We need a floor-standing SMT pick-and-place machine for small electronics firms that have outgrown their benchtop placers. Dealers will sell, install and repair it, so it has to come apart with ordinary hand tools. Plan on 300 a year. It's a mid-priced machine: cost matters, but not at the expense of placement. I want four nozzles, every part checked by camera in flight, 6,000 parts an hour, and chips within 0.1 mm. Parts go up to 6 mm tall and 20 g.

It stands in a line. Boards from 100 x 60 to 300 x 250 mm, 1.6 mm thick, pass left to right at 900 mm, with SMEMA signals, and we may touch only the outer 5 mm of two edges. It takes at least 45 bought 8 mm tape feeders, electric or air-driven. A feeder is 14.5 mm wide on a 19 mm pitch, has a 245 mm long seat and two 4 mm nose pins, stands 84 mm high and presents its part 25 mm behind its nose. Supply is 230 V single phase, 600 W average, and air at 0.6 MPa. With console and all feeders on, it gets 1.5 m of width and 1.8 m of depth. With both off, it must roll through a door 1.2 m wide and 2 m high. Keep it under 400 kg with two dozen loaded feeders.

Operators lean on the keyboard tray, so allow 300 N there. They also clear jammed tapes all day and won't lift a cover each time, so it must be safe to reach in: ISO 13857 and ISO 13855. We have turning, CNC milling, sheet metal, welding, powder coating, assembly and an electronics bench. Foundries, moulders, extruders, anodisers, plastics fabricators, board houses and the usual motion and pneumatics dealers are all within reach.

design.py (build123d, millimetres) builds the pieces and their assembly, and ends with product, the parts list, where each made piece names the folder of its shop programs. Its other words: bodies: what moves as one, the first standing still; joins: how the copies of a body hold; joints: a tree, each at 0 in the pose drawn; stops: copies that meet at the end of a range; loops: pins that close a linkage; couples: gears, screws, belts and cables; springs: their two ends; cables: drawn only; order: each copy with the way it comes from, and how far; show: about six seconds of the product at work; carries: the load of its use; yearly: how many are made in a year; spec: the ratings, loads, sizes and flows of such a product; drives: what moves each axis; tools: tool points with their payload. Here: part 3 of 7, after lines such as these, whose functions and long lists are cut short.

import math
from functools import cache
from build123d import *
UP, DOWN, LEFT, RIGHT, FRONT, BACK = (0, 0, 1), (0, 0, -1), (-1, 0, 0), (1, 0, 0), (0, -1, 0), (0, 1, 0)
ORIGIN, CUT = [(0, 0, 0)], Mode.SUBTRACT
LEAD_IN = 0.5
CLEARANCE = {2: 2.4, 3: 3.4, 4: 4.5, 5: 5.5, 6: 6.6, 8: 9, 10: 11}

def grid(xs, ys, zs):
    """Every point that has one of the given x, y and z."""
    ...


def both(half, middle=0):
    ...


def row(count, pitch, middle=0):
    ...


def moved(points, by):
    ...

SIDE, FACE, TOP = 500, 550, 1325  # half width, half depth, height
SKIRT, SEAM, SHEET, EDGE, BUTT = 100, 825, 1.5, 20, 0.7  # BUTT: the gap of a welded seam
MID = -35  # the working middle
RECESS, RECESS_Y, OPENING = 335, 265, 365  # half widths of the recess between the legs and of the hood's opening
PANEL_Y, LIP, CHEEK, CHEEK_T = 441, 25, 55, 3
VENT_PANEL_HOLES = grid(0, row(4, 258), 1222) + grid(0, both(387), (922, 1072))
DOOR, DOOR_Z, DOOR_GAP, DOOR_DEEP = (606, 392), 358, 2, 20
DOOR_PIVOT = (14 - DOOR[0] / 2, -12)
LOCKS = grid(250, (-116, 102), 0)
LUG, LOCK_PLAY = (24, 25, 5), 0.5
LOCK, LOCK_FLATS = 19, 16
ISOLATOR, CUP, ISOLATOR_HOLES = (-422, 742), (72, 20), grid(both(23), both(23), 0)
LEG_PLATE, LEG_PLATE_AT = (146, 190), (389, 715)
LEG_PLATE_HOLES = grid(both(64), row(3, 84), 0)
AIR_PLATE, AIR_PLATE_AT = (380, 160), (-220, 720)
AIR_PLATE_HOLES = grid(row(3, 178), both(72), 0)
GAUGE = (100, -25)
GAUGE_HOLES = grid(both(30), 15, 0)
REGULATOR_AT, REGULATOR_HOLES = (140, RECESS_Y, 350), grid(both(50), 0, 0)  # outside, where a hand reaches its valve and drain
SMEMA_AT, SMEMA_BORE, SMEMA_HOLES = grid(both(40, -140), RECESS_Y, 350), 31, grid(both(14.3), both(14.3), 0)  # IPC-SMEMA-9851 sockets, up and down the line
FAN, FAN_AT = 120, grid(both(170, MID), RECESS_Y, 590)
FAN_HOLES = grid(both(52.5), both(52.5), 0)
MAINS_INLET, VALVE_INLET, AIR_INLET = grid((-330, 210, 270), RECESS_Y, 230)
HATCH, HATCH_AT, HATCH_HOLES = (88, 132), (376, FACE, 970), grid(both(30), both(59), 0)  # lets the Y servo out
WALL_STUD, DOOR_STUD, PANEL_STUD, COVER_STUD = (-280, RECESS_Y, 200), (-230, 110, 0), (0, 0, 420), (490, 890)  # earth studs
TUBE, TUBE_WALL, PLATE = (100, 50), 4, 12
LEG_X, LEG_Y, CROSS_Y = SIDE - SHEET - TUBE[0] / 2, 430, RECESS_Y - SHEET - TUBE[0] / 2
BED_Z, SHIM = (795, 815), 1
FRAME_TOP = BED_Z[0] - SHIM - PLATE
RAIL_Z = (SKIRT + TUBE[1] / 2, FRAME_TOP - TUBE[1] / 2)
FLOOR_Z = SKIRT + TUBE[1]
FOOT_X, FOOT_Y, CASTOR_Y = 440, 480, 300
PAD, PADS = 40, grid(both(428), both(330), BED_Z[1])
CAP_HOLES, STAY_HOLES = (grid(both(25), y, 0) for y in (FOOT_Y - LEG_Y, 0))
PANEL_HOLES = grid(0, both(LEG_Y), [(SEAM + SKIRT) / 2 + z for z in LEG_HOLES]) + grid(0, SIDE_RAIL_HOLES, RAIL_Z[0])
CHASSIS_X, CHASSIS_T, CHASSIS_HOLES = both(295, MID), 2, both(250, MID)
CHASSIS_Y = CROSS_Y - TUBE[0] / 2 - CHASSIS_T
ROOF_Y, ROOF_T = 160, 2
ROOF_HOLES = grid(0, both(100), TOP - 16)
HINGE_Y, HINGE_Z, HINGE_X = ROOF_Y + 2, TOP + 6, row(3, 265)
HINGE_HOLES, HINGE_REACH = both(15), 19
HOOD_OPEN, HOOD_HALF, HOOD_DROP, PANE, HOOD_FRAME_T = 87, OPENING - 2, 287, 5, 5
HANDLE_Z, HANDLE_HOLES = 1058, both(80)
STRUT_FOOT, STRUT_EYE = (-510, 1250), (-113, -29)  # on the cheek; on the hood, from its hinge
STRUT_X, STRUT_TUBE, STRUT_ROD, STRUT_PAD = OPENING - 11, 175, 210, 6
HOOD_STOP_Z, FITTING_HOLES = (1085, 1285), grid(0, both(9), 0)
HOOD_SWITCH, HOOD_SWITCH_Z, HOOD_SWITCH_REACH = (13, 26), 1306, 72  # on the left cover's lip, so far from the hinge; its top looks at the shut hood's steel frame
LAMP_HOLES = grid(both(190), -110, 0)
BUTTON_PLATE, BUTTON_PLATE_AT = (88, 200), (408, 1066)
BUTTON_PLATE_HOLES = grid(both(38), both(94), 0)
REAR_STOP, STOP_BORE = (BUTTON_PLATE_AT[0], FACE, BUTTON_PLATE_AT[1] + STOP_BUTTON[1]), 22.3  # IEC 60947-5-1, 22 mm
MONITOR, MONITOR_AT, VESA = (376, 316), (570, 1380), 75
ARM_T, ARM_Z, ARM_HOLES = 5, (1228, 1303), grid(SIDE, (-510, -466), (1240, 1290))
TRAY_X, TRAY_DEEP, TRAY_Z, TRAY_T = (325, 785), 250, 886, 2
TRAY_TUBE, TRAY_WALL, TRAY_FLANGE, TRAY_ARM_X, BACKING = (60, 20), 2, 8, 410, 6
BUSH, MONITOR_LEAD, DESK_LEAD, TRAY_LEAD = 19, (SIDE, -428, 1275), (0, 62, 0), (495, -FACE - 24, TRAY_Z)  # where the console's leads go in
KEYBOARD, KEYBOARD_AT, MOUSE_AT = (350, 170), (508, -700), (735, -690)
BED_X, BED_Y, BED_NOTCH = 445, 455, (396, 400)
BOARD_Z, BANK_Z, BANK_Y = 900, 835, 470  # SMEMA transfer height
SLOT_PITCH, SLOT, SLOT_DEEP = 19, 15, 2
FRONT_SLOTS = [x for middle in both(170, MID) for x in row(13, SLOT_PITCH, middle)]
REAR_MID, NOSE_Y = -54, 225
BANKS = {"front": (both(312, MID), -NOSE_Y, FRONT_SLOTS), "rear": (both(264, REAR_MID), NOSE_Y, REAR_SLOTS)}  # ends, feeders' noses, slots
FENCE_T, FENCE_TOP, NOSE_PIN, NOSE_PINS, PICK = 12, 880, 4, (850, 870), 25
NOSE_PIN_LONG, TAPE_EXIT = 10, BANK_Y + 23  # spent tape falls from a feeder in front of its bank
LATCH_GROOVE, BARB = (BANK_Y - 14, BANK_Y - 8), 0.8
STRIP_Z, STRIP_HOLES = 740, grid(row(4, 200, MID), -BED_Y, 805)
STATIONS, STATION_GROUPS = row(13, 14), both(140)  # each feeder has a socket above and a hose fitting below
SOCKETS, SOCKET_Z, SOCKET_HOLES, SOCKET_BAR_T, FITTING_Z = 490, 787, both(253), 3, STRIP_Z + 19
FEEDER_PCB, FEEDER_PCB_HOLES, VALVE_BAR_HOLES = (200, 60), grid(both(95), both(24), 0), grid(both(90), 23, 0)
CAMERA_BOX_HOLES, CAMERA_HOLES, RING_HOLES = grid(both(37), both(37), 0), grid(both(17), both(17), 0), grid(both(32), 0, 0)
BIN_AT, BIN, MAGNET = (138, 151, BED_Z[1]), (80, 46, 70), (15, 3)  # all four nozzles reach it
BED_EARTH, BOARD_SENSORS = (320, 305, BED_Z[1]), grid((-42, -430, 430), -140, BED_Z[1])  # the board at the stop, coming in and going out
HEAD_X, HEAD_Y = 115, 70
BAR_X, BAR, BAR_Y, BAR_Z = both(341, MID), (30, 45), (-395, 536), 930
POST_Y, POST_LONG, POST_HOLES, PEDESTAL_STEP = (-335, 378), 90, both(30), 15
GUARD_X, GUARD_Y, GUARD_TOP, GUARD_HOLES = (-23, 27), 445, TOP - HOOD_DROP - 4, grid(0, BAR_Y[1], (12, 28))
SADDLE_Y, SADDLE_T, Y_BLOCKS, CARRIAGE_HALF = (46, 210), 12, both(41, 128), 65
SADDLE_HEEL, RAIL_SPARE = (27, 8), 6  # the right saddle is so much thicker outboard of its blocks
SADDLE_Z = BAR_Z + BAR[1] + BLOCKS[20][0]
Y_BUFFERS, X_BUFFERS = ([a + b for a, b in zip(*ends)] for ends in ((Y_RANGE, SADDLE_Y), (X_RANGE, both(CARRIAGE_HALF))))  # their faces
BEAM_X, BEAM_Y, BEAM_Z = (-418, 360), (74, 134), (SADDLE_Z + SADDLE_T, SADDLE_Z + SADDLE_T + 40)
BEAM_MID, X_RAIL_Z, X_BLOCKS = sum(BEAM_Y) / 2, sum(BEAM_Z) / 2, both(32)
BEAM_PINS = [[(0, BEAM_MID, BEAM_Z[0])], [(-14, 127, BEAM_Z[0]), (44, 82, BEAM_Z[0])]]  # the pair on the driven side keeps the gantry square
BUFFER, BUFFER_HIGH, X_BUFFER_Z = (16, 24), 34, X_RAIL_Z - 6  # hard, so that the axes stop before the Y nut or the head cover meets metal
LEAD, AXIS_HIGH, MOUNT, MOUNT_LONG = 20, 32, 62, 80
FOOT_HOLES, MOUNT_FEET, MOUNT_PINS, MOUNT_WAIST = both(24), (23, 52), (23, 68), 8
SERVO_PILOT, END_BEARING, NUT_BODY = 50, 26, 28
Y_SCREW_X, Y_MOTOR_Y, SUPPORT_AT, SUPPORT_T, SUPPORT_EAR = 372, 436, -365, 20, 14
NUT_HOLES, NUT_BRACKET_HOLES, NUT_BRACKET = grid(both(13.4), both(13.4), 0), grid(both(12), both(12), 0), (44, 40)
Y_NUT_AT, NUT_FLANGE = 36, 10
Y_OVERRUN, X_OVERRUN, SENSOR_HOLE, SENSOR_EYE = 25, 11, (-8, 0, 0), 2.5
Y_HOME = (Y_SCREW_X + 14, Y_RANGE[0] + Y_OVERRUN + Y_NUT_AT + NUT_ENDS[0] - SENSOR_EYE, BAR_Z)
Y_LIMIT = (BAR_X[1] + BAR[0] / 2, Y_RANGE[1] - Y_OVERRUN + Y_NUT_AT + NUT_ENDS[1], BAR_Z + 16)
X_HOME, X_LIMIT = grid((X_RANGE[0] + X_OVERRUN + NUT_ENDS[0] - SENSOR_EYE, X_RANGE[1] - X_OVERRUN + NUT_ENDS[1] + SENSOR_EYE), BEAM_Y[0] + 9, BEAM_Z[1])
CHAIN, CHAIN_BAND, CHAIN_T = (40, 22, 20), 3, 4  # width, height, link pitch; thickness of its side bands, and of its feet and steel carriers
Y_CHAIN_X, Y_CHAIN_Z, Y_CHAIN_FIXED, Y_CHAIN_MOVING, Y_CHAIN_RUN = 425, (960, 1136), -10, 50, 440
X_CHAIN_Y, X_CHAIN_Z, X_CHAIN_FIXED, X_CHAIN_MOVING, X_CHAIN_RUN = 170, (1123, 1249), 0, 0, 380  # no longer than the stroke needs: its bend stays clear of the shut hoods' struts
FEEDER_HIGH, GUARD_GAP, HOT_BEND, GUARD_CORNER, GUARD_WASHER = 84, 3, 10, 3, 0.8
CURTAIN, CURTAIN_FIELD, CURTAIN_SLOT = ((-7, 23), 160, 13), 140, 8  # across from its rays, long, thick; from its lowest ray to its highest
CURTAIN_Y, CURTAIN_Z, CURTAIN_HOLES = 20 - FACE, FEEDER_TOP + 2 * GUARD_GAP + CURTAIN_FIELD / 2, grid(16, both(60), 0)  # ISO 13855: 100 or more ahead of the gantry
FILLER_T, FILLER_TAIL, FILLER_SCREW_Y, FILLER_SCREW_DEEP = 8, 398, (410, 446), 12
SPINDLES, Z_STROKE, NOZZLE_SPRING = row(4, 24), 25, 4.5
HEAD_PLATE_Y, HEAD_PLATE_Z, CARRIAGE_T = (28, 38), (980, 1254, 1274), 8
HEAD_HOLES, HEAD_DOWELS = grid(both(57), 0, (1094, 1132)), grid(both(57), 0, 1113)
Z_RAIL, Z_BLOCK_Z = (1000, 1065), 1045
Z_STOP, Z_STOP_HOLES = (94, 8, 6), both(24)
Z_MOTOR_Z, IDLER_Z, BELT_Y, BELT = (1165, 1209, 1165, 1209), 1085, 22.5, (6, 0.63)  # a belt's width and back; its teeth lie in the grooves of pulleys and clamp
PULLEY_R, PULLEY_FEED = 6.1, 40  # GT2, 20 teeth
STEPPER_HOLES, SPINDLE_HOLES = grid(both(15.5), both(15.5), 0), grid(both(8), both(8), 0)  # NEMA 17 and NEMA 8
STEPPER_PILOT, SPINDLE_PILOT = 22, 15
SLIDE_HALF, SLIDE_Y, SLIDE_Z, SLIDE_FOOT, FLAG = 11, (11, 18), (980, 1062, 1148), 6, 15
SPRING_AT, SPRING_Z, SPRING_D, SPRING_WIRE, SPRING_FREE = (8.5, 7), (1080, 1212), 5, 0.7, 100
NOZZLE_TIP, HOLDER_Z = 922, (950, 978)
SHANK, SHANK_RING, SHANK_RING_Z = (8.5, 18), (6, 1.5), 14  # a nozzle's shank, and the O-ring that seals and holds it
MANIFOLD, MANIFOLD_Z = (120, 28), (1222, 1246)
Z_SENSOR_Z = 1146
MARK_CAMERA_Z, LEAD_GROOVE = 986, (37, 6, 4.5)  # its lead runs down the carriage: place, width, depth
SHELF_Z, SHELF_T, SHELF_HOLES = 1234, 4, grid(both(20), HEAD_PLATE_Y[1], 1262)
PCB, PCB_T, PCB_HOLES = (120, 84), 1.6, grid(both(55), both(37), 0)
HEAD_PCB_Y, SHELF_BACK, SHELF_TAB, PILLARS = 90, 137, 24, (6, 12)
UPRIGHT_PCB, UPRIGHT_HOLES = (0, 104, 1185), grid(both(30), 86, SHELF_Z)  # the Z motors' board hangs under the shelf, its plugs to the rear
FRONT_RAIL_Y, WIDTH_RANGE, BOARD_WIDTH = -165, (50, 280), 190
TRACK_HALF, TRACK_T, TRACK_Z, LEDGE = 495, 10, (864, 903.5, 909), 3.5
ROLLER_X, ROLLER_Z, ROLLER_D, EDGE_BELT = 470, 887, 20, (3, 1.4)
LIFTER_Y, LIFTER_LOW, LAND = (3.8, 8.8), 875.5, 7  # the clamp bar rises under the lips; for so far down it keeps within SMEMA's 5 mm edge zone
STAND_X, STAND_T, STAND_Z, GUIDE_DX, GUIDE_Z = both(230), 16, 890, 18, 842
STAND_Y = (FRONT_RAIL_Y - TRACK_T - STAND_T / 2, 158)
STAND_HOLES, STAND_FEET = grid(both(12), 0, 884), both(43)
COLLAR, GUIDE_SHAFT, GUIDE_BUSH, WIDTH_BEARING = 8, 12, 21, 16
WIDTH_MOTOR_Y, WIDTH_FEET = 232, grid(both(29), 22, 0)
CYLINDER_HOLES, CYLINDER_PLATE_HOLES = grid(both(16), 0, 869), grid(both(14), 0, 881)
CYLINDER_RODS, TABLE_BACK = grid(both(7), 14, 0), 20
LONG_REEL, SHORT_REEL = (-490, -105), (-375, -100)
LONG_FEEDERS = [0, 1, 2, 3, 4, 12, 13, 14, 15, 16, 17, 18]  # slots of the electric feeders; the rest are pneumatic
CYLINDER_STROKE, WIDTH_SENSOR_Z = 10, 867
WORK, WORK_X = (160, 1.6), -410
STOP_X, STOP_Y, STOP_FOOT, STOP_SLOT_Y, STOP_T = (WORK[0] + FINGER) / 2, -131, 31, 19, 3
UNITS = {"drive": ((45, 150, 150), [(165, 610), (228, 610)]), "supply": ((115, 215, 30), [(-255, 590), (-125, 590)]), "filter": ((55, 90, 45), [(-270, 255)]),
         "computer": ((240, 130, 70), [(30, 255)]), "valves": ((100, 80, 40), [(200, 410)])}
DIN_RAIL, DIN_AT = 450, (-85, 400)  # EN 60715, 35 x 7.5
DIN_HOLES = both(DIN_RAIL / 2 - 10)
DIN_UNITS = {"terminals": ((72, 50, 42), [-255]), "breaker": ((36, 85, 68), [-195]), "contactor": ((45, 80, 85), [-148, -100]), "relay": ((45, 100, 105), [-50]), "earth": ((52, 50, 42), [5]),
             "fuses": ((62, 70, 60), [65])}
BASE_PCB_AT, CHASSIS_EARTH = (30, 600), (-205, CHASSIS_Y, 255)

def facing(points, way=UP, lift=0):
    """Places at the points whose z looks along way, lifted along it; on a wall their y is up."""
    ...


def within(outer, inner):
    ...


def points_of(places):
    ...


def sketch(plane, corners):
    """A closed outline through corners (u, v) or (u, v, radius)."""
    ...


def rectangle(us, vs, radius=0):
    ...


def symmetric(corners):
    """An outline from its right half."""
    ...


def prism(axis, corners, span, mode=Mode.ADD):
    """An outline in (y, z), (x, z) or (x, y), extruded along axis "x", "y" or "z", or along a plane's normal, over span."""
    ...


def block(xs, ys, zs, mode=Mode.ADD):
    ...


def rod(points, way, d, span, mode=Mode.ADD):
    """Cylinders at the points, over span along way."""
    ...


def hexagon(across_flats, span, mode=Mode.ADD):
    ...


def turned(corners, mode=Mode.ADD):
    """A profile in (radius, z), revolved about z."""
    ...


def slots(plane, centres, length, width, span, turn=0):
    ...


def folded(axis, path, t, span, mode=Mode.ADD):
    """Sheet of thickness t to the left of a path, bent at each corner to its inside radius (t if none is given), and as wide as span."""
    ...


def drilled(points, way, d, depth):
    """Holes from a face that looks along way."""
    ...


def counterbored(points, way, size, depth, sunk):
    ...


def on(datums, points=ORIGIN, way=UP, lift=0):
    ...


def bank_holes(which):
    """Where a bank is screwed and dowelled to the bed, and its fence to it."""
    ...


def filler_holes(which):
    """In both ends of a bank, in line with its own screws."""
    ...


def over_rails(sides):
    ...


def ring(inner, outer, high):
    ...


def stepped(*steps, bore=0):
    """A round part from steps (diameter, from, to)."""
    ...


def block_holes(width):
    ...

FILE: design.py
@cache
def ball_nut():
    z = NUT_BRACKET[1] / 2
    with BuildPart() as p:
        rod(ORIGIN, UP, 48, (z, z + NUT_FLANGE))
        block(both(20), both(24), (z, z + NUT_FLANGE), Mode.INTERSECT)
        rod(ORIGIN, UP, NUT_BODY, (z - 47, z))
        rod(NUT_HOLES, UP, CLEARANCE[5], (z, z + NUT_FLANGE), CUT)
        rod(ORIGIN, UP, 16.06, both(50), CUT)
    return p.part


@cache
def e_clip():
    with BuildPart() as p:
        add(ring(8, 16, 1))
        block(both(3.4), (0, 9), (0, 1), CUT)
    return p.part


@cache
def stepper():
    with BuildPart() as p:
        prism("z", symmetric([(17, -21), (21, -17), (21, 17), (17, 21)]), (-40, 0))
        rod(ORIGIN, UP, STEPPER_PILOT, (0, 2))
        drilled(STEPPER_HOLES, UP, 3, 4.5)
        drilled(grid(0, 0, 2), UP, 5.06, 32)
    return p.part


@cache
def d_shaft():
    with BuildPart() as p:
        rod(ORIGIN, UP, 5, (-30, 24))
        block(both(3), (-3, -2), (12, 24), CUT)
    return p.part


@cache
def spindle_motor():
    with BuildPart() as p:
        prism("z", rectangle(both(10), both(10), 2), (0, 30))
        rod(ORIGIN, UP, SPINDLE_PILOT, (-1.5, 0))
        drilled(SPINDLE_HOLES, DOWN, 2, 2.5)
        rod(ORIGIN, UP, 5.06, (-2, 30), CUT)
    return p.part


@cache
def air_joint():
    with BuildPart() as p:
        turned([(2.53, 0), (5, 0), (5, 14), (4, 15), (4, 24), (2, 24), (2, 14), (1.25, 14), (1.25, 8), (2.53, 8)])  # takes a 4 mm tube
    return p.part


@cache
def nozzle_holder():
    high, r, deep = HOLDER_Z[1] - HOLDER_Z[0], SHANK[0] / 2, SHANK[1]
    with BuildPart() as p:
        turned([(r + LEAD_IN, 0), (5.5, 0), (6, 0.5), (6, high), (2.5, high), (2.5, high - 8), (1, high - 8), (1, deep), (r, deep), (r, 3 * LEAD_IN)])
        drilled(grid(0, -6, high - 4), FRONT, 3, 6)
    return p.part


@cache
def nozzle_shank():
    """Pulls out of the holder by hand, with the tip that slides in it."""
    r, long, root, (low, high) = SHANK[0] / 2 - 0.03, SHANK[1], SHANK_RING[0] / 2, both(0.7 * SHANK_RING[1], SHANK_RING_Z)
    with BuildPart() as p:
        turned([(2.03, 0), (r, 0), (r, low), (root, low), (root, high), (r, high), (r, long - LEAD_IN), (r - LEAD_IN, long), (1, long), (1, 7 + NOZZLE_SPRING), (3.03, 7 + NOZZLE_SPRING), (3.03, 3), (2.03, 3)])
    return p.part


@cache
def o_ring(inner, cord):
    with BuildPart() as p:
        Torus((inner + cord) / 2, cord / 2)
    return p.part


@cache
def nozzle(bore, tip):
    z = HOLDER_Z[0] - NOZZLE_TIP
    with BuildPart() as p:
        turned([(bore / 2, 0), (tip / 2, 0), (tip / 2 + 0.3, 5), (3, 10), (3, 14), (7.5, 14), (7.5, 16), (4, 17), (4, z - 6), (2, z - 6), (2, z + 3), (3, z + 3), (3, z + 7), (1, z + 7), (1, 12), (bore / 2, 5)])
    return p.part


@cache
def pulley(bore):
    """GT2, 20 teeth; z = 0 is the middle of the belt."""
    with BuildPart() as p:
        add(stepped((18, -4.5, -3.5), (2 * PULLEY_R, -3.5, 3.5), (16, 3.5, 10.5), bore=bore))
        drilled(grid(0, -8, 7), FRONT, 3, 8)
    return p.part


@cache
def belt(centres, r, section):
    """A closed belt round wheels at the origin and centres along x."""
    with BuildPart() as p:
        with BuildSketch():
            with Locations((centres / 2, 0)):
                SlotCenterToCenter(centres, 2 * (r + section[1]))
                SlotCenterToCenter(centres, 2 * r, mode=CUT)
        extrude(amount=section[0] / 2, both=True)
    return p.part


@cache
def lead_nut():
    with BuildPart() as p:
        add(stepped((22, 0, 3.5), (10.2, -11.5, 0), bore=8.06))
        rod(grid(0, both(8), 0), UP, CLEARANCE[3], (0, 3.5), CUT)
    return p.part


@cache
def cylinder_body():
    with BuildPart() as p:
        block(both(21), (0, 22), (826, 874))
        rod(CYLINDER_RODS, UP, 6.06, (850, 874), CUT)
        rod(CYLINDER_RODS, UP, 10.06, (836, 842 + CYLINDER_STROKE), CUT)
        rod(CYLINDER_HOLES, BACK, CLEARANCE[3], (0, 22), CUT)
    return p.part


@cache
def cylinder_table():
    with BuildPart() as p:
        block(both(20), (LIFTER_Y[1], TABLE_BACK), (876, 885))
        rod(CYLINDER_RODS, UP, 6, (842, 876))
        rod(CYLINDER_RODS, UP, 10, (836, 842))
        rod(CYLINDER_PLATE_HOLES, BACK, CLEARANCE[3], (0, TABLE_BACK), CUT)
    return p.part


@cache
def chain_end():
    """The fixed or the moving part of a drag chain: its end bracket and the two links that never bend. The chain runs on toward -x."""
    wide, deep, pitch = CHAIN
    with BuildPart() as p:
        block((-2 * pitch, 0), both(wide / 2), both(deep / 2))
        block((-2 * pitch, 0), both(wide / 2 - CHAIN_BAND), both(deep / 2 - 2.5), CUT)
        with Locations(*grid(-pitch, 0, both(deep / 2))):
            Box(5, wide, 8, mode=CUT)
        block((0, 20), both(wide / 2), (-deep / 2, CHAIN_T - deep / 2))
        drilled(grid(12, both(15), CHAIN_T - deep / 2), UP, CLEARANCE[4], CHAIN_T)
    return p.part


# ---- Sensors, cameras and air
@cache
def sensor():
    with BuildPart() as p:
        prism("z", rectangle((-12, 8), both(4), 1), (0, 4))
        prism("z", rectangle((-3, 8), both(4), 1), (4, 7))
        rod([SENSOR_HOLE], UP, CLEARANCE[3], (0, 4), CUT)
    return p.part


@cache
def part_camera():
    with BuildPart() as p:
        prism("z", rectangle(both(22), both(19), 3), (-4, 0))
        block(both(13), both(13), (-34, -4))
        turned([(0, 0), (14, 0), (14, 22), (11, 22), (11, 19), (0, 20)])
        drilled(CAMERA_HOLES, UP, CLEARANCE[3], 4)
    return p.part


@cache
def mark_camera():
    with BuildPart() as p:
        prism("z", rectangle(both(14.5), (0, 29), 2), (-6, 28))
        rod(grid(0, 14.5, 0), UP, 24, (-30, -6))
        rod(grid(0, 14.5, 0), UP, 44, (-42, -30))  # ring light
        rod(grid(0, 14.5, 0), UP, 18, (-42, -34), CUT)
        drilled(grid(both(10), 0, 0), FRONT, 3, 7)
    return p.part


@cache
def ejector():
    with BuildPart() as p:
        block(both(7.5), (-36, 12), (0, 14))
        for y in (-28, 0):  # vacuum and blow-off valves
            prism("z", rectangle(both(5), both(5.5, y), 1), (14, 34))
        rod(grid(0, -17, 14), UP, 6, (0, 8))  # relief valve: the blow-off frees the part, and leaves the nozzle in its holder
        rod(grid(0, -28, 0), DOWN, 9, (0, 10))
        drilled(grid(0, -28, -10), DOWN, 2.5, 10)
        drilled(ORIGIN, DOWN, 3.5, 8)
        drilled(grid(0, both(9), 14), UP, CLEARANCE[3], 14)
    return p.part


@cache
def air_fitting():
    with BuildPart() as p:
        turned([(2, -6), (4, -6), (4, 0), (5.5, 0), (5.5, 5), (3, 5), (3, 1), (2, 1)])
    return p.part


@cache
def regulator():
    """Air runs toward -x: hand valve, filter regulator, pressure switch and dump valve."""
    with BuildPart() as p:
        block(both(75), both(20), (0, 44))
        rod(grid(50, 20, 22), BACK, 30, (0, 14))
        block(both(20, 50), (34, 46), both(5, 22))  # handle, which takes a padlock
        rod(grid(0, 20, 22), BACK, 30, (0, 40))  # knob
        rod(grid(0, -20, 22), FRONT, 36, (0, 70))  # filter bowl
        rod(grid(0, -90, 22), FRONT, 10, (0, 14))  # drain
        block(both(15, -50), (20, 60), both(15, 22))  # coil
        rod(grid(-50, -20, 22), FRONT, 16, (0, 30))  # silencer
        drilled(REGULATOR_HOLES, DOWN, 4, 10)
    return p.part


@cache
def gauge():
    with BuildPart() as p:
        rod(ORIGIN, UP, 40, (-22, 8))
        prism("z", rectangle(both(36), (-10, 22), 4), (-7, 0))
        drilled(GAUGE_HOLES, UP, 4, 7)
    return p.part


# ---- Electrics
def ear_holes(kind):
    wide, high, _ = UNITS[kind][0]
    return grid(both(wide / 2 - 15) if wide > 100 else 0, both(high / 2 + 7), 0)


@cache
def panel_unit(kind):
    """A cased unit with mounting ears, vent slots and a terminal strip."""
    wide, high, deep = UNITS[kind][0]
    with BuildPart() as p:
        block(both(wide / 2), both(high / 2 + 14), (0, 2))
        prism("z", rectangle(both(wide / 2), both(high / 2), 2), (0, deep))
        block(both(wide / 2 - 6), (4 - high / 2, 18 - high / 2), (deep, deep + 8))
        slots(Plane.XY, [(0, y) for y in row(5, 9, high / 6)], wide - 16, 3, (deep - 1.5, deep))
        rod(ear_holes(kind), UP, CLEARANCE[4], (0, 2), CUT)
    return p.part


@cache
def din_rail():
    with BuildPart() as p:
        prism("x", symmetric([(13.5, 0), (13.5, 6.5), (17.5, 6.5), (17.5, 7.5), (12.5, 7.5), (12.5, 1)]), both(DIN_RAIL / 2))
        rod(grid(DIN_HOLES, 0, 0), UP, CLEARANCE[4], (0, 1), CUT)
    return p.part


@cache
def din_unit(kind):
    wide, high, deep = DIN_UNITS[kind][0]
    with BuildPart() as p:
        prism("x", symmetric([(17, 4.5), (high / 2, 4.5), (high / 2, 0.7 * deep), (high / 4, 0.7 * deep), (high / 4, deep)]), both(wide / 2))
        block(both(wide / 2), both(17), (4.5, 6.5), CUT)
        block(both(wide / 2), both(17.5), (6.5, 7.5), CUT)
        block(both(wide / 2), (-21, -19), (4.5, 26), CUT)  # frees the sprung latch
        block(both(wide / 2), (-17.5, -15.5), (7.5, 26), CUT)
    return p.part


@cache
def fan():
    with BuildPart() as p:
        prism("z", rectangle(both(FAN / 2), both(FAN / 2), 6), (-25, 0))
        drilled(ORIGIN, UP, FAN - 6, 25)
        rod(ORIGIN, UP, 44, (-24, -1))
        with Locations(*[Rot(0, 0, 72 * k) * Pos(39, 0, -12) * Rot(50, 0, 0) for k in range(5)]):
            Box(38, 22, 1.5)
        drilled(FAN_HOLES, UP, 4, 25)
    return p.part


@cache
def valve_bar():
    """A manifold with a 3/2 valve and a push-in fitting at each station."""
    z = FITTING_Z - STRIP_Z - SHEET
    with BuildPart() as p:
        block(both(100), (3, 43), (0, 24))
        with Locations(*grid(STATIONS, 23, 29)):
            Box(10, 36, 10)
        rod(grid(STATIONS, 3, z), FRONT, 9, (0, 12))
        drilled(grid(STATIONS, -9, z), FRONT, 4, 10)
        drilled(VALVE_BAR_HOLES, DOWN, 4, 10)
    return p.part


@cache
def smema_socket():
    with BuildPart() as p:
        prism("z", rectangle(both(18.25), both(18.25), 3), (0, 2.5))
        rod(ORIGIN, UP, SMEMA_BORE - 4, (-14, 18))
        drilled(grid(0, 0, 18), UP, 20, 12)
        rod(SMEMA_HOLES, UP, CLEARANCE[3], (0, 2.5), CUT)
    return p.part


@cache
def isolator_plate():
    with BuildPart() as p:
        prism("z", rectangle(both(29), both(29), 4), (0, 5))
        rod(ORIGIN, UP, 6.2, (0, 5), CUT)
        counterbored(moved(ISOLATOR_HOLES, (0, 0, 5)), UP, 3, 5, 2)
    return p.part


@cache
def isolator_knob():
    with BuildPart() as p:
        rod(ORIGIN, UP, 50, (0, 7))
        prism("z", rectangle(both(24), both(6), 4), (7, 20))
        drilled(ORIGIN, DOWN, 6, 5.5)
    return p.part


@cache
def stop_button():
    with BuildPart() as p:
        turned([(0, -48), (11, -48), (11, 0), (14.5, 0), (14.5, 10), (10, 12), (10, 16), (20, 18), (20, 27, 4), (8, 30), (0, 30)])
    return p.part


@cache
def push_button():
    with BuildPart() as p:
        turned([(0, -30), (8, -30), (8, 0), (9.5, 0), (9.5, 1.2), (8, 2.5), (6.5, 2.5), (6.5, 3.5), (0, 4)])
    return p.part


@cache
def tower_pole():
    with BuildPart() as p:
        turned([(5, -14), (11, -14), (11, 0), (24, 0), (24, 6), (12, 16), (9, 40), (9, 150), (25, 165), (25, 215), (0, 215), (0, 20), (5, 20)])
    return p.part


@cache
def lamp():
    with BuildPart() as p:
        block(both(200), both(12), (-4, 0))
        prism("x", [(-12, -2), (-12, -12, 8), (12, -12, 8), (12, -2)], both(182))
        drilled(grid(both(LAMP_HOLES[1][0]), 0, 0), UP, CLEARANCE[4], 4)
    return p.part


@cache
def monitor():
    wide, high = MONITOR
    with BuildPart() as p:
        prism("z", rectangle(both(wide / 2), both(high / 2), 6), (16, 48))
        prism("z", rectangle(both(wide / 2 - 50), both(high / 2 - 45), 20), (0, 16))
        block(both(169), both(135, 4), (43, 48), CUT)
        drilled(grid(both(VESA / 2), both(VESA / 2), 0), DOWN, 4, 10)
    return p.part


@cache
def screen():
    with BuildPart() as p:
        block(both(169), both(135, 4), (43, 45))
    return p.part


@cache
def keyboard():
    wide, deep = KEYBOARD
    with BuildPart() as p:
        prism("z", rectangle(both(wide / 2), both(deep / 2), 8), (0, 14))
        with Locations(*grid(row(17, 19.5), row(6, 22, 11), 16), *grid([x for x in row(17, 19.5) if not -110 < x < 10], -66, 16)):
            Box(16, 18, 6)
        block((-106, 8), both(9, -66), (14, 19))
    return p.part


@cache
def mouse():
    with BuildPart() as p:
        for z, wide, long, y in ((0, 58, 108, 0), (12, 62, 114, 0), (26, 50, 92, -5), (35, 22, 44, -10)):
            with BuildSketch(Plane.XY.offset(z)):
                with Locations((0, y)):
                    Ellipse(wide / 2, long / 2)
        loft()
    return p.part

# ---- Cabinet fittings
@cache
def ball_corner():
    with BuildPart() as p:
        Sphere(EDGE)
        Sphere(EDGE - SHEET, mode=CUT)
        block(both(EDGE), both(EDGE), (-EDGE, 0), CUT)
        turned(rectangle((EDGE - 2 * SHEET, EDGE - SHEET), (-15, 5)))  # locates it in the pillar
        block((0, EDGE), (0, EDGE), both(EDGE), Mode.INTERSECT)
    return p.part


@cache
def snap_bush(d, t):
    """For a hole of diameter d in a wall t thick."""
    r = d / 2
    with BuildPart() as p:
        turned([(r - 1.2, 1.5), (r + 2, 1.5), (r + 2, 0), (r - 0.1, 0), (r - 0.1, -t), (r + 0.4, -t), (r - 0.5, -t - 5), (r - 1.2, -t - 5)])
    return p.part


@cache
def slot_bush(size, t):
    """The same for a slot."""
    def outline(grow):
        return rectangle(both(size[0] / 2 + grow), both(size[1] / 2 + grow), size[2] + grow)

    with BuildPart() as p:
        prism("z", outline(2), (0, 1.5))
        prism("z", outline(-0.1), (-t, 0))
        extrude(sketch(Plane.XY.offset(-t), outline(0.4)), -5, taper=10)
        prism("z", outline(-1.2), (-t - 5, 1.5), CUT)
    return p.part


@cache
def foot():
    with BuildPart() as p:
        turned([(0, 10), (48, 10), (48, 14), (20, 30, 8), (13, 42), (8, 42), (8, 135), (0, 135)])
        hexagon(24, (42, 52))
    return p.part


@cache
def castor():
    with BuildPart() as p:
        rod(ORIGIN, UP, 10, (0, 11))
        rod(ORIGIN, UP, 44, (-10, 0))
        for xs in ((-16, -13), (13, 16)):
            prism("x", [(-16, -10), (16, -10), (30, -50, 6), (12, -62, 6)], xs)
        rod(grid(0, 18, -48), RIGHT, 8, both(16))
        rod(grid(0, 18, -48), RIGHT, 62, both(11))
    return p.part


@cache
def hinge_leaf(hand):
    """hand 1: the roof's leaf, with the pin; -1: the hood's. The pin lies on x."""
    z = TOP - HINGE_Z
    with BuildPart() as p:
        prism("z", rectangle(both(25), sorted((hand * 6.5, hand * 27)), 3), (z, z + 4))
        for xs in ([(-25, -12.2), (12.2, 25)] if hand > 0 else [(-12, 12)]):
            rod(ORIGIN, RIGHT, 11, xs)
            block(xs, (0, hand * 10), (z + 0.5, z + 4))
        if hand > 0:
            rod(ORIGIN, RIGHT, 5, both(25))
        else:
            rod(ORIGIN, RIGHT, 5.1, both(25), CUT)
        rod(grid(HINGE_HOLES, hand * HINGE_REACH, z), UP, CLEARANCE[4], (0, 4), CUT)
    return p.part


def strut_eye():
    rod(ORIGIN, RIGHT, 15, both(3.5))
    rod(ORIGIN, RIGHT, 6.1, both(8), CUT)


@cache
def strut_tube():
    with BuildPart() as p:
        turned([(0, 0), (3.4, 0), (3.4, 14), (7.5, 18), (7.5, STRUT_TUBE), (3.03, STRUT_TUBE), (3.03, STRUT_GLAND), (6.03, STRUT_GLAND), (6.03, 20), (0, 20)])
        strut_eye()
    return p.part


@cache
def strut_rod():
    with BuildPart() as p:
        turned([(0, 0), (3, 0), (3, 6 - STRUT_ROD), (6, 6 - STRUT_ROD), (6, -STRUT_ROD), (0, -STRUT_ROD)])
        strut_eye()
    return p.part


@cache
def handle():
    with BuildPart() as p:
        prism("y", symmetric([(88, 0), (88, 28, 8)]), both(6))
        prism("y", rectangle(both(72), (-10, 19), 5), both(6), CUT)
        drilled(grid(HANDLE_HOLES, 0, 0), DOWN, 4, 10)
    return p.part


@cache
def cheek_fitting(wide, high):
    """A hood stop, on whose side the shut pane rests, or a hood switch."""
    with BuildPart() as p:
        prism("z", rectangle(both(wide / 2), both(16), 2), (0, high))
        counterbored(moved(FITTING_HOLES, (0, 0, high)), UP, 3, high, high - 5)
    return p.part


@cache
def curtain_bar():
    """Emitter or receiver of the light curtain. It lies behind a cheek, whose slot takes the strip of its lenses."""
    across, long, thick = CURTAIN
    with BuildPart() as p:
        prism("z", rectangle(across, both(long / 2), 2), (-thick, 0))
        with BuildSketch() as lenses:
            SlotOverall(CURTAIN_FIELD + CURTAIN_SLOT - 1, CURTAIN_SLOT - 1, rotation=90)
        extrude(lenses.sketch, CHEEK_T - 1)
        drilled(CURTAIN_HOLES, UP, 4, 10)
    return p.part


@cache
def lock_barrel():
    with BuildPart() as p:
        rod(ORIGIN, UP, LOCK, (-LUG[1], 3))
        block(both(LOCK), both(LOCK_FLATS / 2), (-LUG[1], 3), Mode.INTERSECT)
        rod(ORIGIN, UP, 24, (-6, -SHEET))
        rod(ORIGIN, UP, 12.06, (-LUG[1], 3), CUT)
    return p.part


@cache
def lock_cam():
    with BuildPart() as p:
        rod(ORIGIN, UP, 12, (-SHEET - LUG[1], 3))
        prism("z", rectangle((-9, 76), both(9), 6), (-SHEET - LUG[1] - 2, -SHEET - LUG[1]))
        block(both(1), both(4), (0, 3), CUT)
    return p.part


# ---- Bought feeders: x across, y from the nose, negative towards the reel, z from the floor of the slot
@cache
def nose_pin():
    with BuildPart() as p:
        turned([(0, 0), (NOSE_PIN / 2, 0), (NOSE_PIN / 2, NOSE_PIN_LONG - 2), (NOSE_PIN / 2 - 0.7, NOSE_PIN_LONG), (0, NOSE_PIN_LONG)])
    return p.part


def feeder_front():
    """Nose with its sprocket housing and two tapered pins, tape track and return channel, the hook under the bank, and the latch tongue that drops into its groove."""
    z0, edge, top = BANK_Z - SLOT_DEEP, BANK_Y - NOSE_Y, BOARD_Z - BANK_Z + SLOT_DEEP
    under = BED_Z[1] - z0 - 0.2
    prism("x", [(0, 0), (0, top, 14), (-120, top), (-150, top - 8), (-edge - 30, top - 8), (-edge - 30, under - 6, 4), (-edge + 8, under - 6), (-edge + 8, under), (-edge, under), (-edge, 0)], both(SLOT / 2 - 0.25))
    with Locations(*facing(grid(0, 0, [z - z0 for z in NOSE_PINS]), BACK)):
        add(nose_pin())
    back = NOSE_Y - TAPE_EXIT - 1.5
    folded("x", [(-9, top), (-9, 9, 10), (back, 9, 10), (back, under - 6)], 3, both(4.5), CUT)  # leads the spent tape down past the bank
    block(both(4), both(3, -PICK), (top - 1, top), CUT)  # pick window
    catch = NOSE_Y - LATCH_GROOVE[1]
    prism("x", [(catch, 0), (catch, -BARB), (catch + 1, -BARB), (catch + 5, 0)], both(SLOT / 2 - 0.25))
    prism("x", [(catch - 4, 0), (catch - 2, 0), (catch - 2, 1.2), (catch + 45, 1.2), (catch + 45, 3.5), (catch - 4, 3.5)], both(SLOT), CUT)


def reel_holder(y, z):
    """A side plate that reaches the reel's spindle, and a cradle below the reel."""
    prism("x", [(y + 70, z + 100), (y + 10, z + 100), (y - 14, z, 10), (y + 20, z - 98), (y + 50, z - 98), (y + 22, z, 10)], (-7.25, -6.25))
    block((-7.25, 6.25), (y + 20, y + 50), (z - 104, z - 96))
    rod(grid(0, y, z), RIGHT, 13, (-7.25, 5.5))


@cache
def long_feeder():
    y, z = LONG_REEL
    with BuildPart() as p:
        feeder_front()
        prism("x", [(-200, 55), (-230, FEEDER_HIGH, 6), (-330, FEEDER_HIGH, 6), (-350, 55), (-350, 30), (-275, -20), (-275, 55)], both(SLOT / 2 - 0.25))  # film box and keys
        prism("x", [(-345, 50), (y - 30, z + 118, 4), (y - 30, z + 96, 4), (y + 74, z + 96), (-300, 10)], (-7.25, 6.25))
        reel_holder(y, z)
    return p.part


@cache
def short_feeder():
    y, z = SHORT_REEL
    with BuildPart() as p:
        feeder_front()
        prism("x", [(-170, 55), (-215, 76, 5), (-300, 76, 5), (-300, 55)], both(4))  # film rollers and latch lever
        prism("x", [(-270, 58), (y + 10, z + 112, 4), (y + 10, z + 96), (y + 74, z + 96), (-270, -10)], (-7.25, 6.25))
        reel_holder(y, z)
    return p.part


@cache
def reel():
    """EIA-481: 178 across, 13 bore, 8 mm tape."""
    with BuildPart() as p:
        turned([(6.5, -5.5), (89, -5.5), (89, -4.2), (76, -4.2), (76, 4.2), (89, 4.2), (89, 5.5), (6.5, 5.5)])
    return p.part


@cache
def workpiece():
    with BuildPart() as p:
        block(both(WORK[0] / 2), (0.3, BOARD_WIDTH - 0.3), (-WORK[1], 0))
    return p.part


# ---- Datums of the sub-assemblies, and the holes that two pieces share
HERE = [Location()]
CORNERS = [Rot(0, 0, 0), Rot(0, 180, 0), Rot(180, 0, 0), Rot(0, 0, 180)]
ENDS = [Pos(MID, 0, 0), Pos(MID, 0, 0) * Rot(0, 0, 180)]  # front and rear
ON_DOOR = facing([(MID, -RECESS_Y, DOOR_Z)], FRONT)
DOOR_AXIS = (MID + DOOR_PIVOT[0], -RECESS_Y - DOOR_PIVOT[1])
ON_LOCKS = within(ON_DOOR, facing(LOCKS))
ON_LEG_PLATE = facing([(LEG_PLATE_AT[0], -FACE, LEG_PLATE_AT[1])], FRONT)
ON_AIR_PLATE = facing([(SIDE, *AIR_PLATE_AT)], RIGHT)
ON_CUP = facing([(ISOLATOR[0], CUP[1] - FACE, ISOLATOR[1])], FRONT)
ON_BUTTON_PLATE = facing([(BUTTON_PLATE_AT[0], -FACE, BUTTON_PLATE_AT[1])], FRONT)
ON_HATCH = facing([HATCH_AT], BACK)
ON_REGULATOR, ON_SMEMA, ON_REAR_STOP = (facing(points, BACK) for points in ([REGULATOR_AT], SMEMA_AT, [REAR_STOP]))
ON_COVER_FEET = on([Rot(0, 0, 180), Rot(0, 0, 0)], grid(both(CAP_HOLES[1][0], LEG_X), both(FOOT_Y), SEAM + SHEET + 3))
TRAY_TUBE_Z = TRAY_Z - TRAY_T - TRAY_TUBE[1] / 2
ON_MONITOR = facing([(MONITOR_AT[0], -FACE - 2 * ARM_T, MONITOR_AT[1])], FRONT)
VESA_HOLES = grid(both(VESA / 2, MONITOR_AT[0]), -FACE - ARM_T, both(VESA / 2, MONITOR_AT[1]))
ON_UNITS = {kind: facing([(x, CHASSIS_Y, z) for x, z in spots], FRONT) for kind, (_, spots) in UNITS.items()}
ON_DIN = {kind: facing(grid(xs, CHASSIS_Y, DIN_AT[1]), FRONT) for kind, (_, xs) in DIN_UNITS.items()}
ON_BASE_PCB = facing([(BASE_PCB_AT[0], CHASSIS_Y, BASE_PCB_AT[1])], FRONT)
UNIT_HOLES = [p for kind in UNITS for p in points_of(within(ON_UNITS[kind], facing(ear_holes(kind))))]
DIN_RAIL_HOLES = grid([DIN_AT[0] + x for x in DIN_HOLES], CHASSIS_Y, DIN_AT[1])

HINGES = within(ENDS, [Pos(0, -HINGE_Y, HINGE_Z)])
HOODS = [HINGES[0] * Rot(-HOOD_OPEN, 0, 0), HINGES[1]]
HINGE_SCREW_X = [x + dx for x in HINGE_X for dx in HINGE_HOLES]
ROOF_HINGE_HOLES = grid(HINGE_SCREW_X, both(HINGE_Y - HINGE_REACH), 0)
HOOD_HINGE_HOLES = grid(HINGE_SCREW_X, -HINGE_REACH, TOP - HINGE_Z)
HOOD_ARM_HOLES = grid(both(HOOD_HALF - 20), (-80, -125), TOP - HINGE_Z)
STRUT_FEET = points_of(within(ENDS, facing(grid(both(STRUT_X), *STRUT_FOOT))))
STRUT_EYES = points_of(within(HOODS, facing(grid(both(STRUT_X), *STRUT_EYE))))
STRUT_WAYS = [tuple((Vector(b) - Vector(a)).normalized()) for a, b in zip(STRUT_FEET, STRUT_EYES)]
STRUT_GLAND = math.dist(STRUT_FEET[0], STRUT_EYES[0]) - STRUT_ROD + 6  # the piston meets it when the hood is open


def inward(half, y, z):
    """Places on the left and on the right that face each other."""
    return facing(grid(-half, y, z), RIGHT) + facing(grid(half, y, z), LEFT)


ON_HOOD_STOPS = within(ENDS, inward(OPENING, PANE + 8 - FACE, HOOD_STOP_Z))
ON_HOOD_SWITCHES = within(facing(grid(MID - OPENING, both(HINGE_Y + HOOD_SWITCH_REACH), HOOD_SWITCH_Z), RIGHT), [Rot(0, 0, 90)])

POST_SCREWS = grid((BAR_X[0], (BAR_X[1] + Y_SCREW_X) / 2), [y + dy for y in POST_Y for dy in POST_HOLES], BED_Z[0])
BED_DOWELS = grid(BAR_X, POST_Y, BED_Z[1]) + [bank_holes(which)[1][k] for k in range(2) for which in BANKS]
STANDS = facing(grid(STAND_X, STAND_Y, 0))
STAND_BASE_HOLES = points_of(within(STANDS, facing(grid(STAND_FEET, 0, BED_Z[1]))))
WIDTH_SCREW_X, GUIDE_X = [x + GUIDE_DX for x in STAND_X], [x - GUIDE_DX for x in STAND_X]
WIDTH_BRACKET_HOLES = moved(WIDTH_FEET, (WIDTH_SCREW_X[1], WIDTH_MOTOR_Y, BED_Z[1]))
BIN_MAGNETS = moved(grid(both(20), 0, 0), BIN_AT)
UNDER_BED = on(ENDS, grid(STATION_GROUPS, SOCKET_BAR_T + 0.5 + FEEDER_PCB[1] / 2 - BED_Y, BED_Z[0]))
VALVE_BARS = on(ENDS, grid(STATION_GROUPS, -BED_Y, STRIP_Z + SHEET))
FRONT_POSTS, BARS = facing(grid(BAR_X, POST_Y[0], BED_Z[1])), facing(grid(BAR_X, 0, BAR_Z))
ON_SHIELD = on(BARS, GUARD_HOLES, BACK, SHEET + PANE)
CAMERA_FILLER_HOLES = grid(both(30, MID), -FILLER_SCREW_Y[1], BANK_Z)
ON_FILLERS = facing(filler_holes("front") + CAMERA_FILLER_HOLES, UP, FILLER_T)
ON_CURTAIN = [ENDS[0] * place * Rot(0, 0, turn) for place, turn in zip(inward(OPENING + CHEEK_T, CURTAIN_Y, CURTAIN_Z), (0, 180))]
TRACKS = [Pos(0, FRONT_RAIL_Y, 0), Pos(0, FRONT_RAIL_Y + BOARD_WIDTH, 0) * Rot(0, 0, 180)]
TRACK_MOTOR_HOLES = [(ROLLER_X + x, 0, ROLLER_Z + z) for x, z, _ in STEPPER_HOLES]
ON_DRIVE_ROLLERS, ON_IDLER_ROLLERS = (within(TRACKS, facing(grid(x, 0, ROLLER_Z), BACK)) for x in (ROLLER_X, -ROLLER_X))
CYLINDERS = [*TRACKS, Pos(STOP_X, STOP_Y, 0) * Rot(0, 0, 180)]
CARRIER_Y = FRONT_RAIL_Y + BOARD_WIDTH + TRACK_T + STAND_T / 2
ON_WIDTH_BEARINGS = [p for x in WIDTH_SCREW_X for y, way in zip(STAND_Y, (FRONT, BACK)) for p in facing(grid(x, y, GUIDE_Z), way, STAND_T / 2)]
ON_WIDTH_PULLEYS = facing(grid(WIDTH_SCREW_X, STAND_Y[1] + 23.5, GUIDE_Z), BACK)
ON_WIDTH_MOTOR = facing(grid(WIDTH_SCREW_X[1], WIDTH_MOTOR_Y, GUIDE_Z), FRONT)
COLLAR_Y = (FRONT_RAIL_Y + WIDTH_RANGE[0] + TRACK_T + STAND_T - 30 - COLLAR, FRONT_RAIL_Y + WIDTH_RANGE[1] + TRACK_T + STAND_T)

BEAM, HEAD = [Pos(0, HEAD_Y, 0)], [Pos(HEAD_X, HEAD_Y, 0)]
Y_SCREW_Z, X_SCREW_Z = BAR_Z + AXIS_HIGH, BEAM_Z[1] + AXIS_HIGH
DRIVES = facing([(Y_SCREW_X, Y_MOTOR_Y, Y_SCREW_Z)], FRONT) + within(BEAM, facing([(BEAM_X[1], BEAM_MID, X_SCREW_Z)], LEFT))  # Y, then X
SERVOS = [DRIVES[0], DRIVES[1] * Rot(0, 0, 180)]
REACHES = (Y_MOTOR_Y - SUPPORT_AT, BEAM_X[1] - SUPPORT_AT)
SUPPORTS = [drive * Pos(0, 0, reach) for drive, reach in zip(DRIVES, REACHES)]
NUTS = within(BEAM, facing([(Y_SCREW_X, Y_NUT_AT, Y_SCREW_Z)], FRONT)) + [HEAD[0] * facing([(0, BEAM_MID, X_SCREW_Z)], LEFT)[0] * Rot(0, 0, -90)]
Y_NUT_REACH, X_NUT_REACH = SADDLE_Z - SADDLE_HEEL[1] - Y_SCREW_Z, BEAM_MID - HEAD_PLATE_Y[1] - CARRIAGE_T
ON_BUFFERS = [place * Rot(0, 0, turn) for place, turn in zip(facing(grid(BAR_X, Y_BUFFERS, BAR_Z + BAR[1])) + on(BEAM, grid(X_BUFFERS, BEAM_Y[0], X_BUFFER_Z), FRONT), (180, 0, 180, 0, 90, -90))]
ON_Y_BLOCKS = within(BEAM, facing(grid(BAR_X, Y_BLOCKS, BAR_Z + BAR[1])))
Y_CHAIN_HOLES = [grid(both(15, Y_CHAIN_X), y + 12, z - CHAIN[1] / 2) for y, z in zip((Y_CHAIN_FIXED, Y_CHAIN_MOVING), Y_CHAIN_Z)]
X_CHAIN_HOLES = [grid(x + 12, both(15, X_CHAIN_Y), z - CHAIN[1] / 2) for x, z in zip((X_CHAIN_FIXED, X_CHAIN_MOVING), X_CHAIN_Z)]
CHAIN_ENDS = [Pos(Y_CHAIN_X, y, z) * Rot(0, 0, 90) for y, z in zip((Y_CHAIN_FIXED, HEAD_Y + Y_CHAIN_MOVING), Y_CHAIN_Z)] + on(BEAM, [(x, X_CHAIN_Y, z) for x, z in zip((X_CHAIN_FIXED, HEAD_X + X_CHAIN_MOVING), X_CHAIN_Z)])
X_BLOCK_HOLES = [(x + dx, HEAD_PLATE_Y[1], X_RAIL_Z + dz) for x in X_BLOCKS for dx, dz, _ in block_holes(15)]
X_NUT_HOLES = [(x, HEAD_PLATE_Y[1], X_SCREW_Z + z) for x, z, _ in NUT_BRACKET_HOLES]

SLIDES = within(HEAD, facing(grid(SPINDLES, 0, 0)))
Z_STOP_Z = (Z_RAIL[0] - Z_STOP[1] / 2, Z_RAIL[1] + Z_STOP[1] / 2)
Z_MOTOR_HOLES = [(x + dx, HEAD_PLATE_Y[0], z + dz) for x, z in zip(SPINDLES, Z_MOTOR_Z) for dx, dz, _ in STEPPER_HOLES]
Z_SENSOR_HOLES = grid([x + 12 for x in SPINDLES], HEAD_PLATE_Y[0], Z_SENSOR_Z + 8)
MARK_CAMERA_HOLES = grid(both(10), HEAD_PLATE_Y[0], MARK_CAMERA_Z)
MANIFOLD_Y, GALLERY_Z = HEAD_PLATE_Y[0] - MANIFOLD[1] / 2, MANIFOLD_Z[0] + 9
GALLERY, MANIFOLD_INLET = grid(both(MANIFOLD[0] / 2), MANIFOLD_Y, GALLERY_Z), (50, MANIFOLD_Y, MANIFOLD_Z[1])
EJECTOR_HOLES = grid(SPINDLES, both(9, MANIFOLD_Y), MANIFOLD_Z[1])
SPRING_ANCHORS = grid([x + SPRING_AT[0] for x in SPINDLES], SPRING_AT[1] - 2, MANIFOLD_Z[0])
ON_Z_MOTORS = within(HEAD, facing([(x, HEAD_PLATE_Y[1], z) for x, z in zip(SPINDLES, Z_MOTOR_Z)], FRONT))
ON_Z_PULLEYS = within(ON_Z_MOTORS, [Pos(0, 0, HEAD_PLATE_Y[1] - BELT_Y)])
ON_Z_IDLERS = within(SLIDES, facing(grid(0, BELT_Y, IDLER_Z), FRONT))
ON_SHELF = within(HEAD, [Pos(0, HEAD_PCB_Y, SHELF_Z + SHELF_T)])
ON_PCBS = ON_BASE_PCB + within(on(HEAD, [UPRIGHT_PCB], BACK), [Rot(0, 0, 180)]) + ON_SHELF
SPINDLE_Z = SLIDE_Z[0] + SLIDE_FOOT
ON_Y_SENSORS = [Pos(Y_HOME) * Rot(0, 0, 90), facing([Y_LIMIT], RIGHT)[0] * Rot(0, 0, -90)]
ON_X_SENSORS = within(BEAM, [Pos(X_HOME), Pos(X_LIMIT) * Rot(0, 0, 180)])
ON_CONVEYOR_SENSORS = facing(BOARD_SENSORS[:1]) + facing(grid(STAND_X[1], STAND_Y[1] - STAND_T / 2, WIDTH_SENSOR_Z), FRONT)
ON_Z_SENSORS = within(within(SLIDES, facing(grid(12, HEAD_PLATE_Y[0], Z_SENSOR_Z), FRONT)), [Rot(0, 0, -90)])
ON_SENSORS = ON_Y_SENSORS + ON_CONVEYOR_SENSORS + ON_X_SENSORS + ON_Z_SENSORS + facing(BOARD_SENSORS[1:])
LEFT_PIN, RIGHT_DOWEL, RIGHT_PIN = over_rails(BEAM_PINS)
DIAMOND_PINS = (facing(BED_DOWELS[6:]) + within(facing(grid(BAR_X, POST_Y[1], BAR_Z)), [Rot(0, 0, 90)]) + on(BEAM, [LEFT_PIN]) + on(HEAD, moved(HEAD_DOWELS[:1], (0, HEAD_PLATE_Y[1], 0)), FRONT)
                + within(BEAM, [Location(Plane(RIGHT_PIN, Vector(RIGHT_DOWEL) - Vector(RIGHT_PIN), UP))]) + within(on(DRIVES, grid(0, -AXIS_HIGH, MOUNT_PINS[0]), BACK), [Rot(0, 0, 90)]))
FEEDERS = facing(grid(FRONT_SLOTS, BANKS["front"][1], BANK_Z - SLOT_DEEP))
LONG, SHORT = ([f for k, f in enumerate(FEEDERS) if (k in LONG_FEEDERS) == kind] for kind in (True, False))
REELS = [f * facing(grid(0, *(LONG_REEL if k in LONG_FEEDERS else SHORT_REEL)), RIGHT)[0] for k, f in enumerate(FEEDERS)]
BLUE_REELS = range(6, 12)

# Self-clinching nuts and studs, by the sheet that they are pressed into
SIDE_WALLS = {"Left": (-SIDE, RIGHT), "Right": (SIDE, LEFT)}
VENT_NUTS = {side: facing(moved(VENT_PANEL_HOLES, (x, 0, 0)), way, SHEET) for side, (x, way) in SIDE_WALLS.items()}
SMALL_CLINCH_NUTS = {
    "Right leg cover": on(ON_LEG_PLATE, LEG_PLATE_HOLES, DOWN, SHEET), "Isolator cup": on(ON_CUP, ISOLATOR_HOLES, DOWN, SHEET), "Right panel": on(ON_AIR_PLATE, AIR_PLATE_HOLES, DOWN, SHEET),
    "Chassis": on(ON_BASE_PCB, PCB_HOLES, DOWN, CHASSIS_T), "Rear wall": on(ON_SMEMA, SMEMA_HOLES, DOWN, SHEET), "Left cover": VENT_NUTS["Left"] + on(ON_HOOD_SWITCHES, FITTING_HOLES, DOWN, SHEET),
    "Right cover": VENT_NUTS["Right"] + on(ON_BUTTON_PLATE, BUTTON_PLATE_HOLES, DOWN, SHEET) + on(ON_HATCH, HATCH_HOLES, DOWN, SHEET)}
CLINCH_NUTS = {
    **{f"{side} cover": on([end], moved(ROOF_HOLES, (-OPENING, 0, 0)), LEFT, SHEET) for side, end in zip(SIDE_WALLS, ENDS)},
    "Chassis": facing(UNIT_HOLES + DIN_RAIL_HOLES + [CHASSIS_EARTH], BACK, CHASSIS_T), "Roof": facing(moved(ROOF_HINGE_HOLES, (MID, 0, TOP)), DOWN, ROOF_T),
    "X chain tray": on(BEAM, X_CHAIN_HOLES[0], DOWN, 2)}
STUDS = {
    "Door": on(ON_DOOR, [DOOR_STUD], DOWN), "Rear wall": facing([WALL_STUD], FRONT),
    **{f"{side} panel": facing(moved([PANEL_STUD], (x, 0, 0)), way) for side, (x, way) in SIDE_WALLS.items()},
    **{f"{side} cover": facing(grid(x, way[0] * COVER_STUD[0], COVER_STUD[1]), way) for side, (x, way) in SIDE_WALLS.items()},
    "Roof": facing(moved(LAMP_HOLES, (MID, 0, TOP)), DOWN)}
CLINCHED = {"Small clinch nut": SMALL_CLINCH_NUTS, "Clinch nut": CLINCH_NUTS, "Stud": STUDS}
EARTH_STUDS = [sheet for sheet in STUDS if sheet != "Roof"]
ON_EARTH_STUDS = on([STUDS[sheet][0] for sheet in EARTH_STUDS], lift=SHEET)
ON_EARTH_SCREWS = facing([CHASSIS_EARTH], FRONT) + facing([BED_EARTH])


# ---- Where the copies of each piece stand
places = {
    # Frame
    "Leg": [Pos(0, 0, (SKIRT + SEAM) / 2) * c * Pos(LEG_X, LEG_Y, 0) for c in CORNERS],
    "Side rail": [Rot(0, 0, a) * Pos(LEG_X, 0, z) for z in RAIL_Z for a in (0, 180)],
    "Cross rail": facing(grid(0, both(CROSS_Y), RAIL_Z)),
    "Foot plate": [Pos(0, 0, SKIRT + PLATE / 2) * c * Pos(LEG_X, LEG_Y, 0) for c in CORNERS],
    "Leg cap": [Pos(0, 0, SEAM - PLATE / 2) * c * Pos(LEG_X, LEG_Y, 0) for c in CORNERS],
    "Pad": facing(PADS, UP, FRAME_TOP + PLATE - BED_Z[1]) + facing(grid(both(FOOT_X), both(CASTOR_Y), SKIRT)),
    "Foot": facing(grid(both(FOOT_X), both(FOOT_Y), 0)),
    "Foot pad": facing(grid(both(FOOT_X), both(FOOT_Y), 0)),
    "Foot nut": facing(grid(both(FOOT_X), both(FOOT_Y), SKIRT), DOWN),
    "Castor": facing(grid(both(FOOT_X), both(CASTOR_Y), SKIRT - PLATE)),
    # Base panels
    "Left leg cover": HERE,
    "Right leg cover": HERE,
    "Left rear leg cover": HERE,
    "Right rear leg cover": HERE,
    "Front wall": HERE,
    "Rear wall": HERE,
    "Floor": [Pos(0, 0, FLOOR_Z)],
    "Isolator cup": on(ON_CUP, way=DOWN, lift=SHEET),
    "Door lug": facing(grid(*DOOR_AXIS, both(DOOR[1] / 2 + 0.5 + LUG[2] / 2, DOOR_Z))),
    "Door keeper": facing(grid(MID + DOOR[0] / 2, -RECESS_Y, [DOOR_Z + v for _, v, _ in LOCKS])),
    "Left panel": [Rot(0, 0, 180) * Pos(SIDE, 0, 0)],
    "Right panel": [Pos(SIDE, 0, 0)],
    "Panel screw": on([Rot(0, 0, a) * Pos(SIDE, 0, 0) for a in (180, 0)], PANEL_HOLES, RIGHT),
    "Leg plate": ON_LEG_PLATE,
    "Air plate": ON_AIR_PLATE,
    "Plate screw": on(ON_LEG_PLATE, LEG_PLATE_HOLES, UP, SHEET) + on(ON_AIR_PLATE, AIR_PLATE_HOLES, UP, SHEET) + on(ON_HATCH, HATCH_HOLES, UP, SHEET),
    "Desk bush": on(ON_LEG_PLATE, [DESK_LEAD], UP, SHEET),
    "Gauge": on(ON_AIR_PLATE, [(*GAUGE, 0)]),
    "Gauge screw": on(ON_AIR_PLATE, moved(GAUGE_HOLES, (*GAUGE, 0)), UP, SHEET),
    "Regulator": ON_REGULATOR,
    "Regulator screw": on(ON_REGULATOR, REGULATOR_HOLES, DOWN, SHEET),
    "Door": ON_DOOR,
    "Door pin": facing(grid(*DOOR_AXIS, DOOR_Z), UP, -DOOR[1] / 2 - 0.5) + facing(grid(*DOOR_AXIS, DOOR_Z), DOWN, -DOOR[1] / 2 - 0.5),
    "Door washer": facing(grid(*DOOR_AXIS, DOOR_Z), UP, -DOOR[1] / 2 - 0.5),
    "Lock barrel": ON_LOCKS,
    "Lock cam": ON_LOCKS,
    "Lock bezel": ON_LOCKS,
    "Isolator body": ON_CUP,
    "Isolator plate": ON_CUP,
    "Isolator screw": on(ON_CUP, ISOLATOR_HOLES, UP, 3),
    "Isolator knob": on(ON_CUP, lift=5),
    "Fan": facing(FAN_AT, BACK, -SHEET),
    "Fan screw": on(facing(FAN_AT, BACK), FAN_HOLES),
    "Mains gland": facing([MAINS_INLET], BACK),
    "Valve gland": facing([VALVE_INLET], BACK),
    "Air inlet": facing([AIR_INLET], BACK),
    "Inlet nut": facing([MAINS_INLET, VALVE_INLET, AIR_INLET], FRONT, SHEET),
    "SMEMA socket": ON_SMEMA,
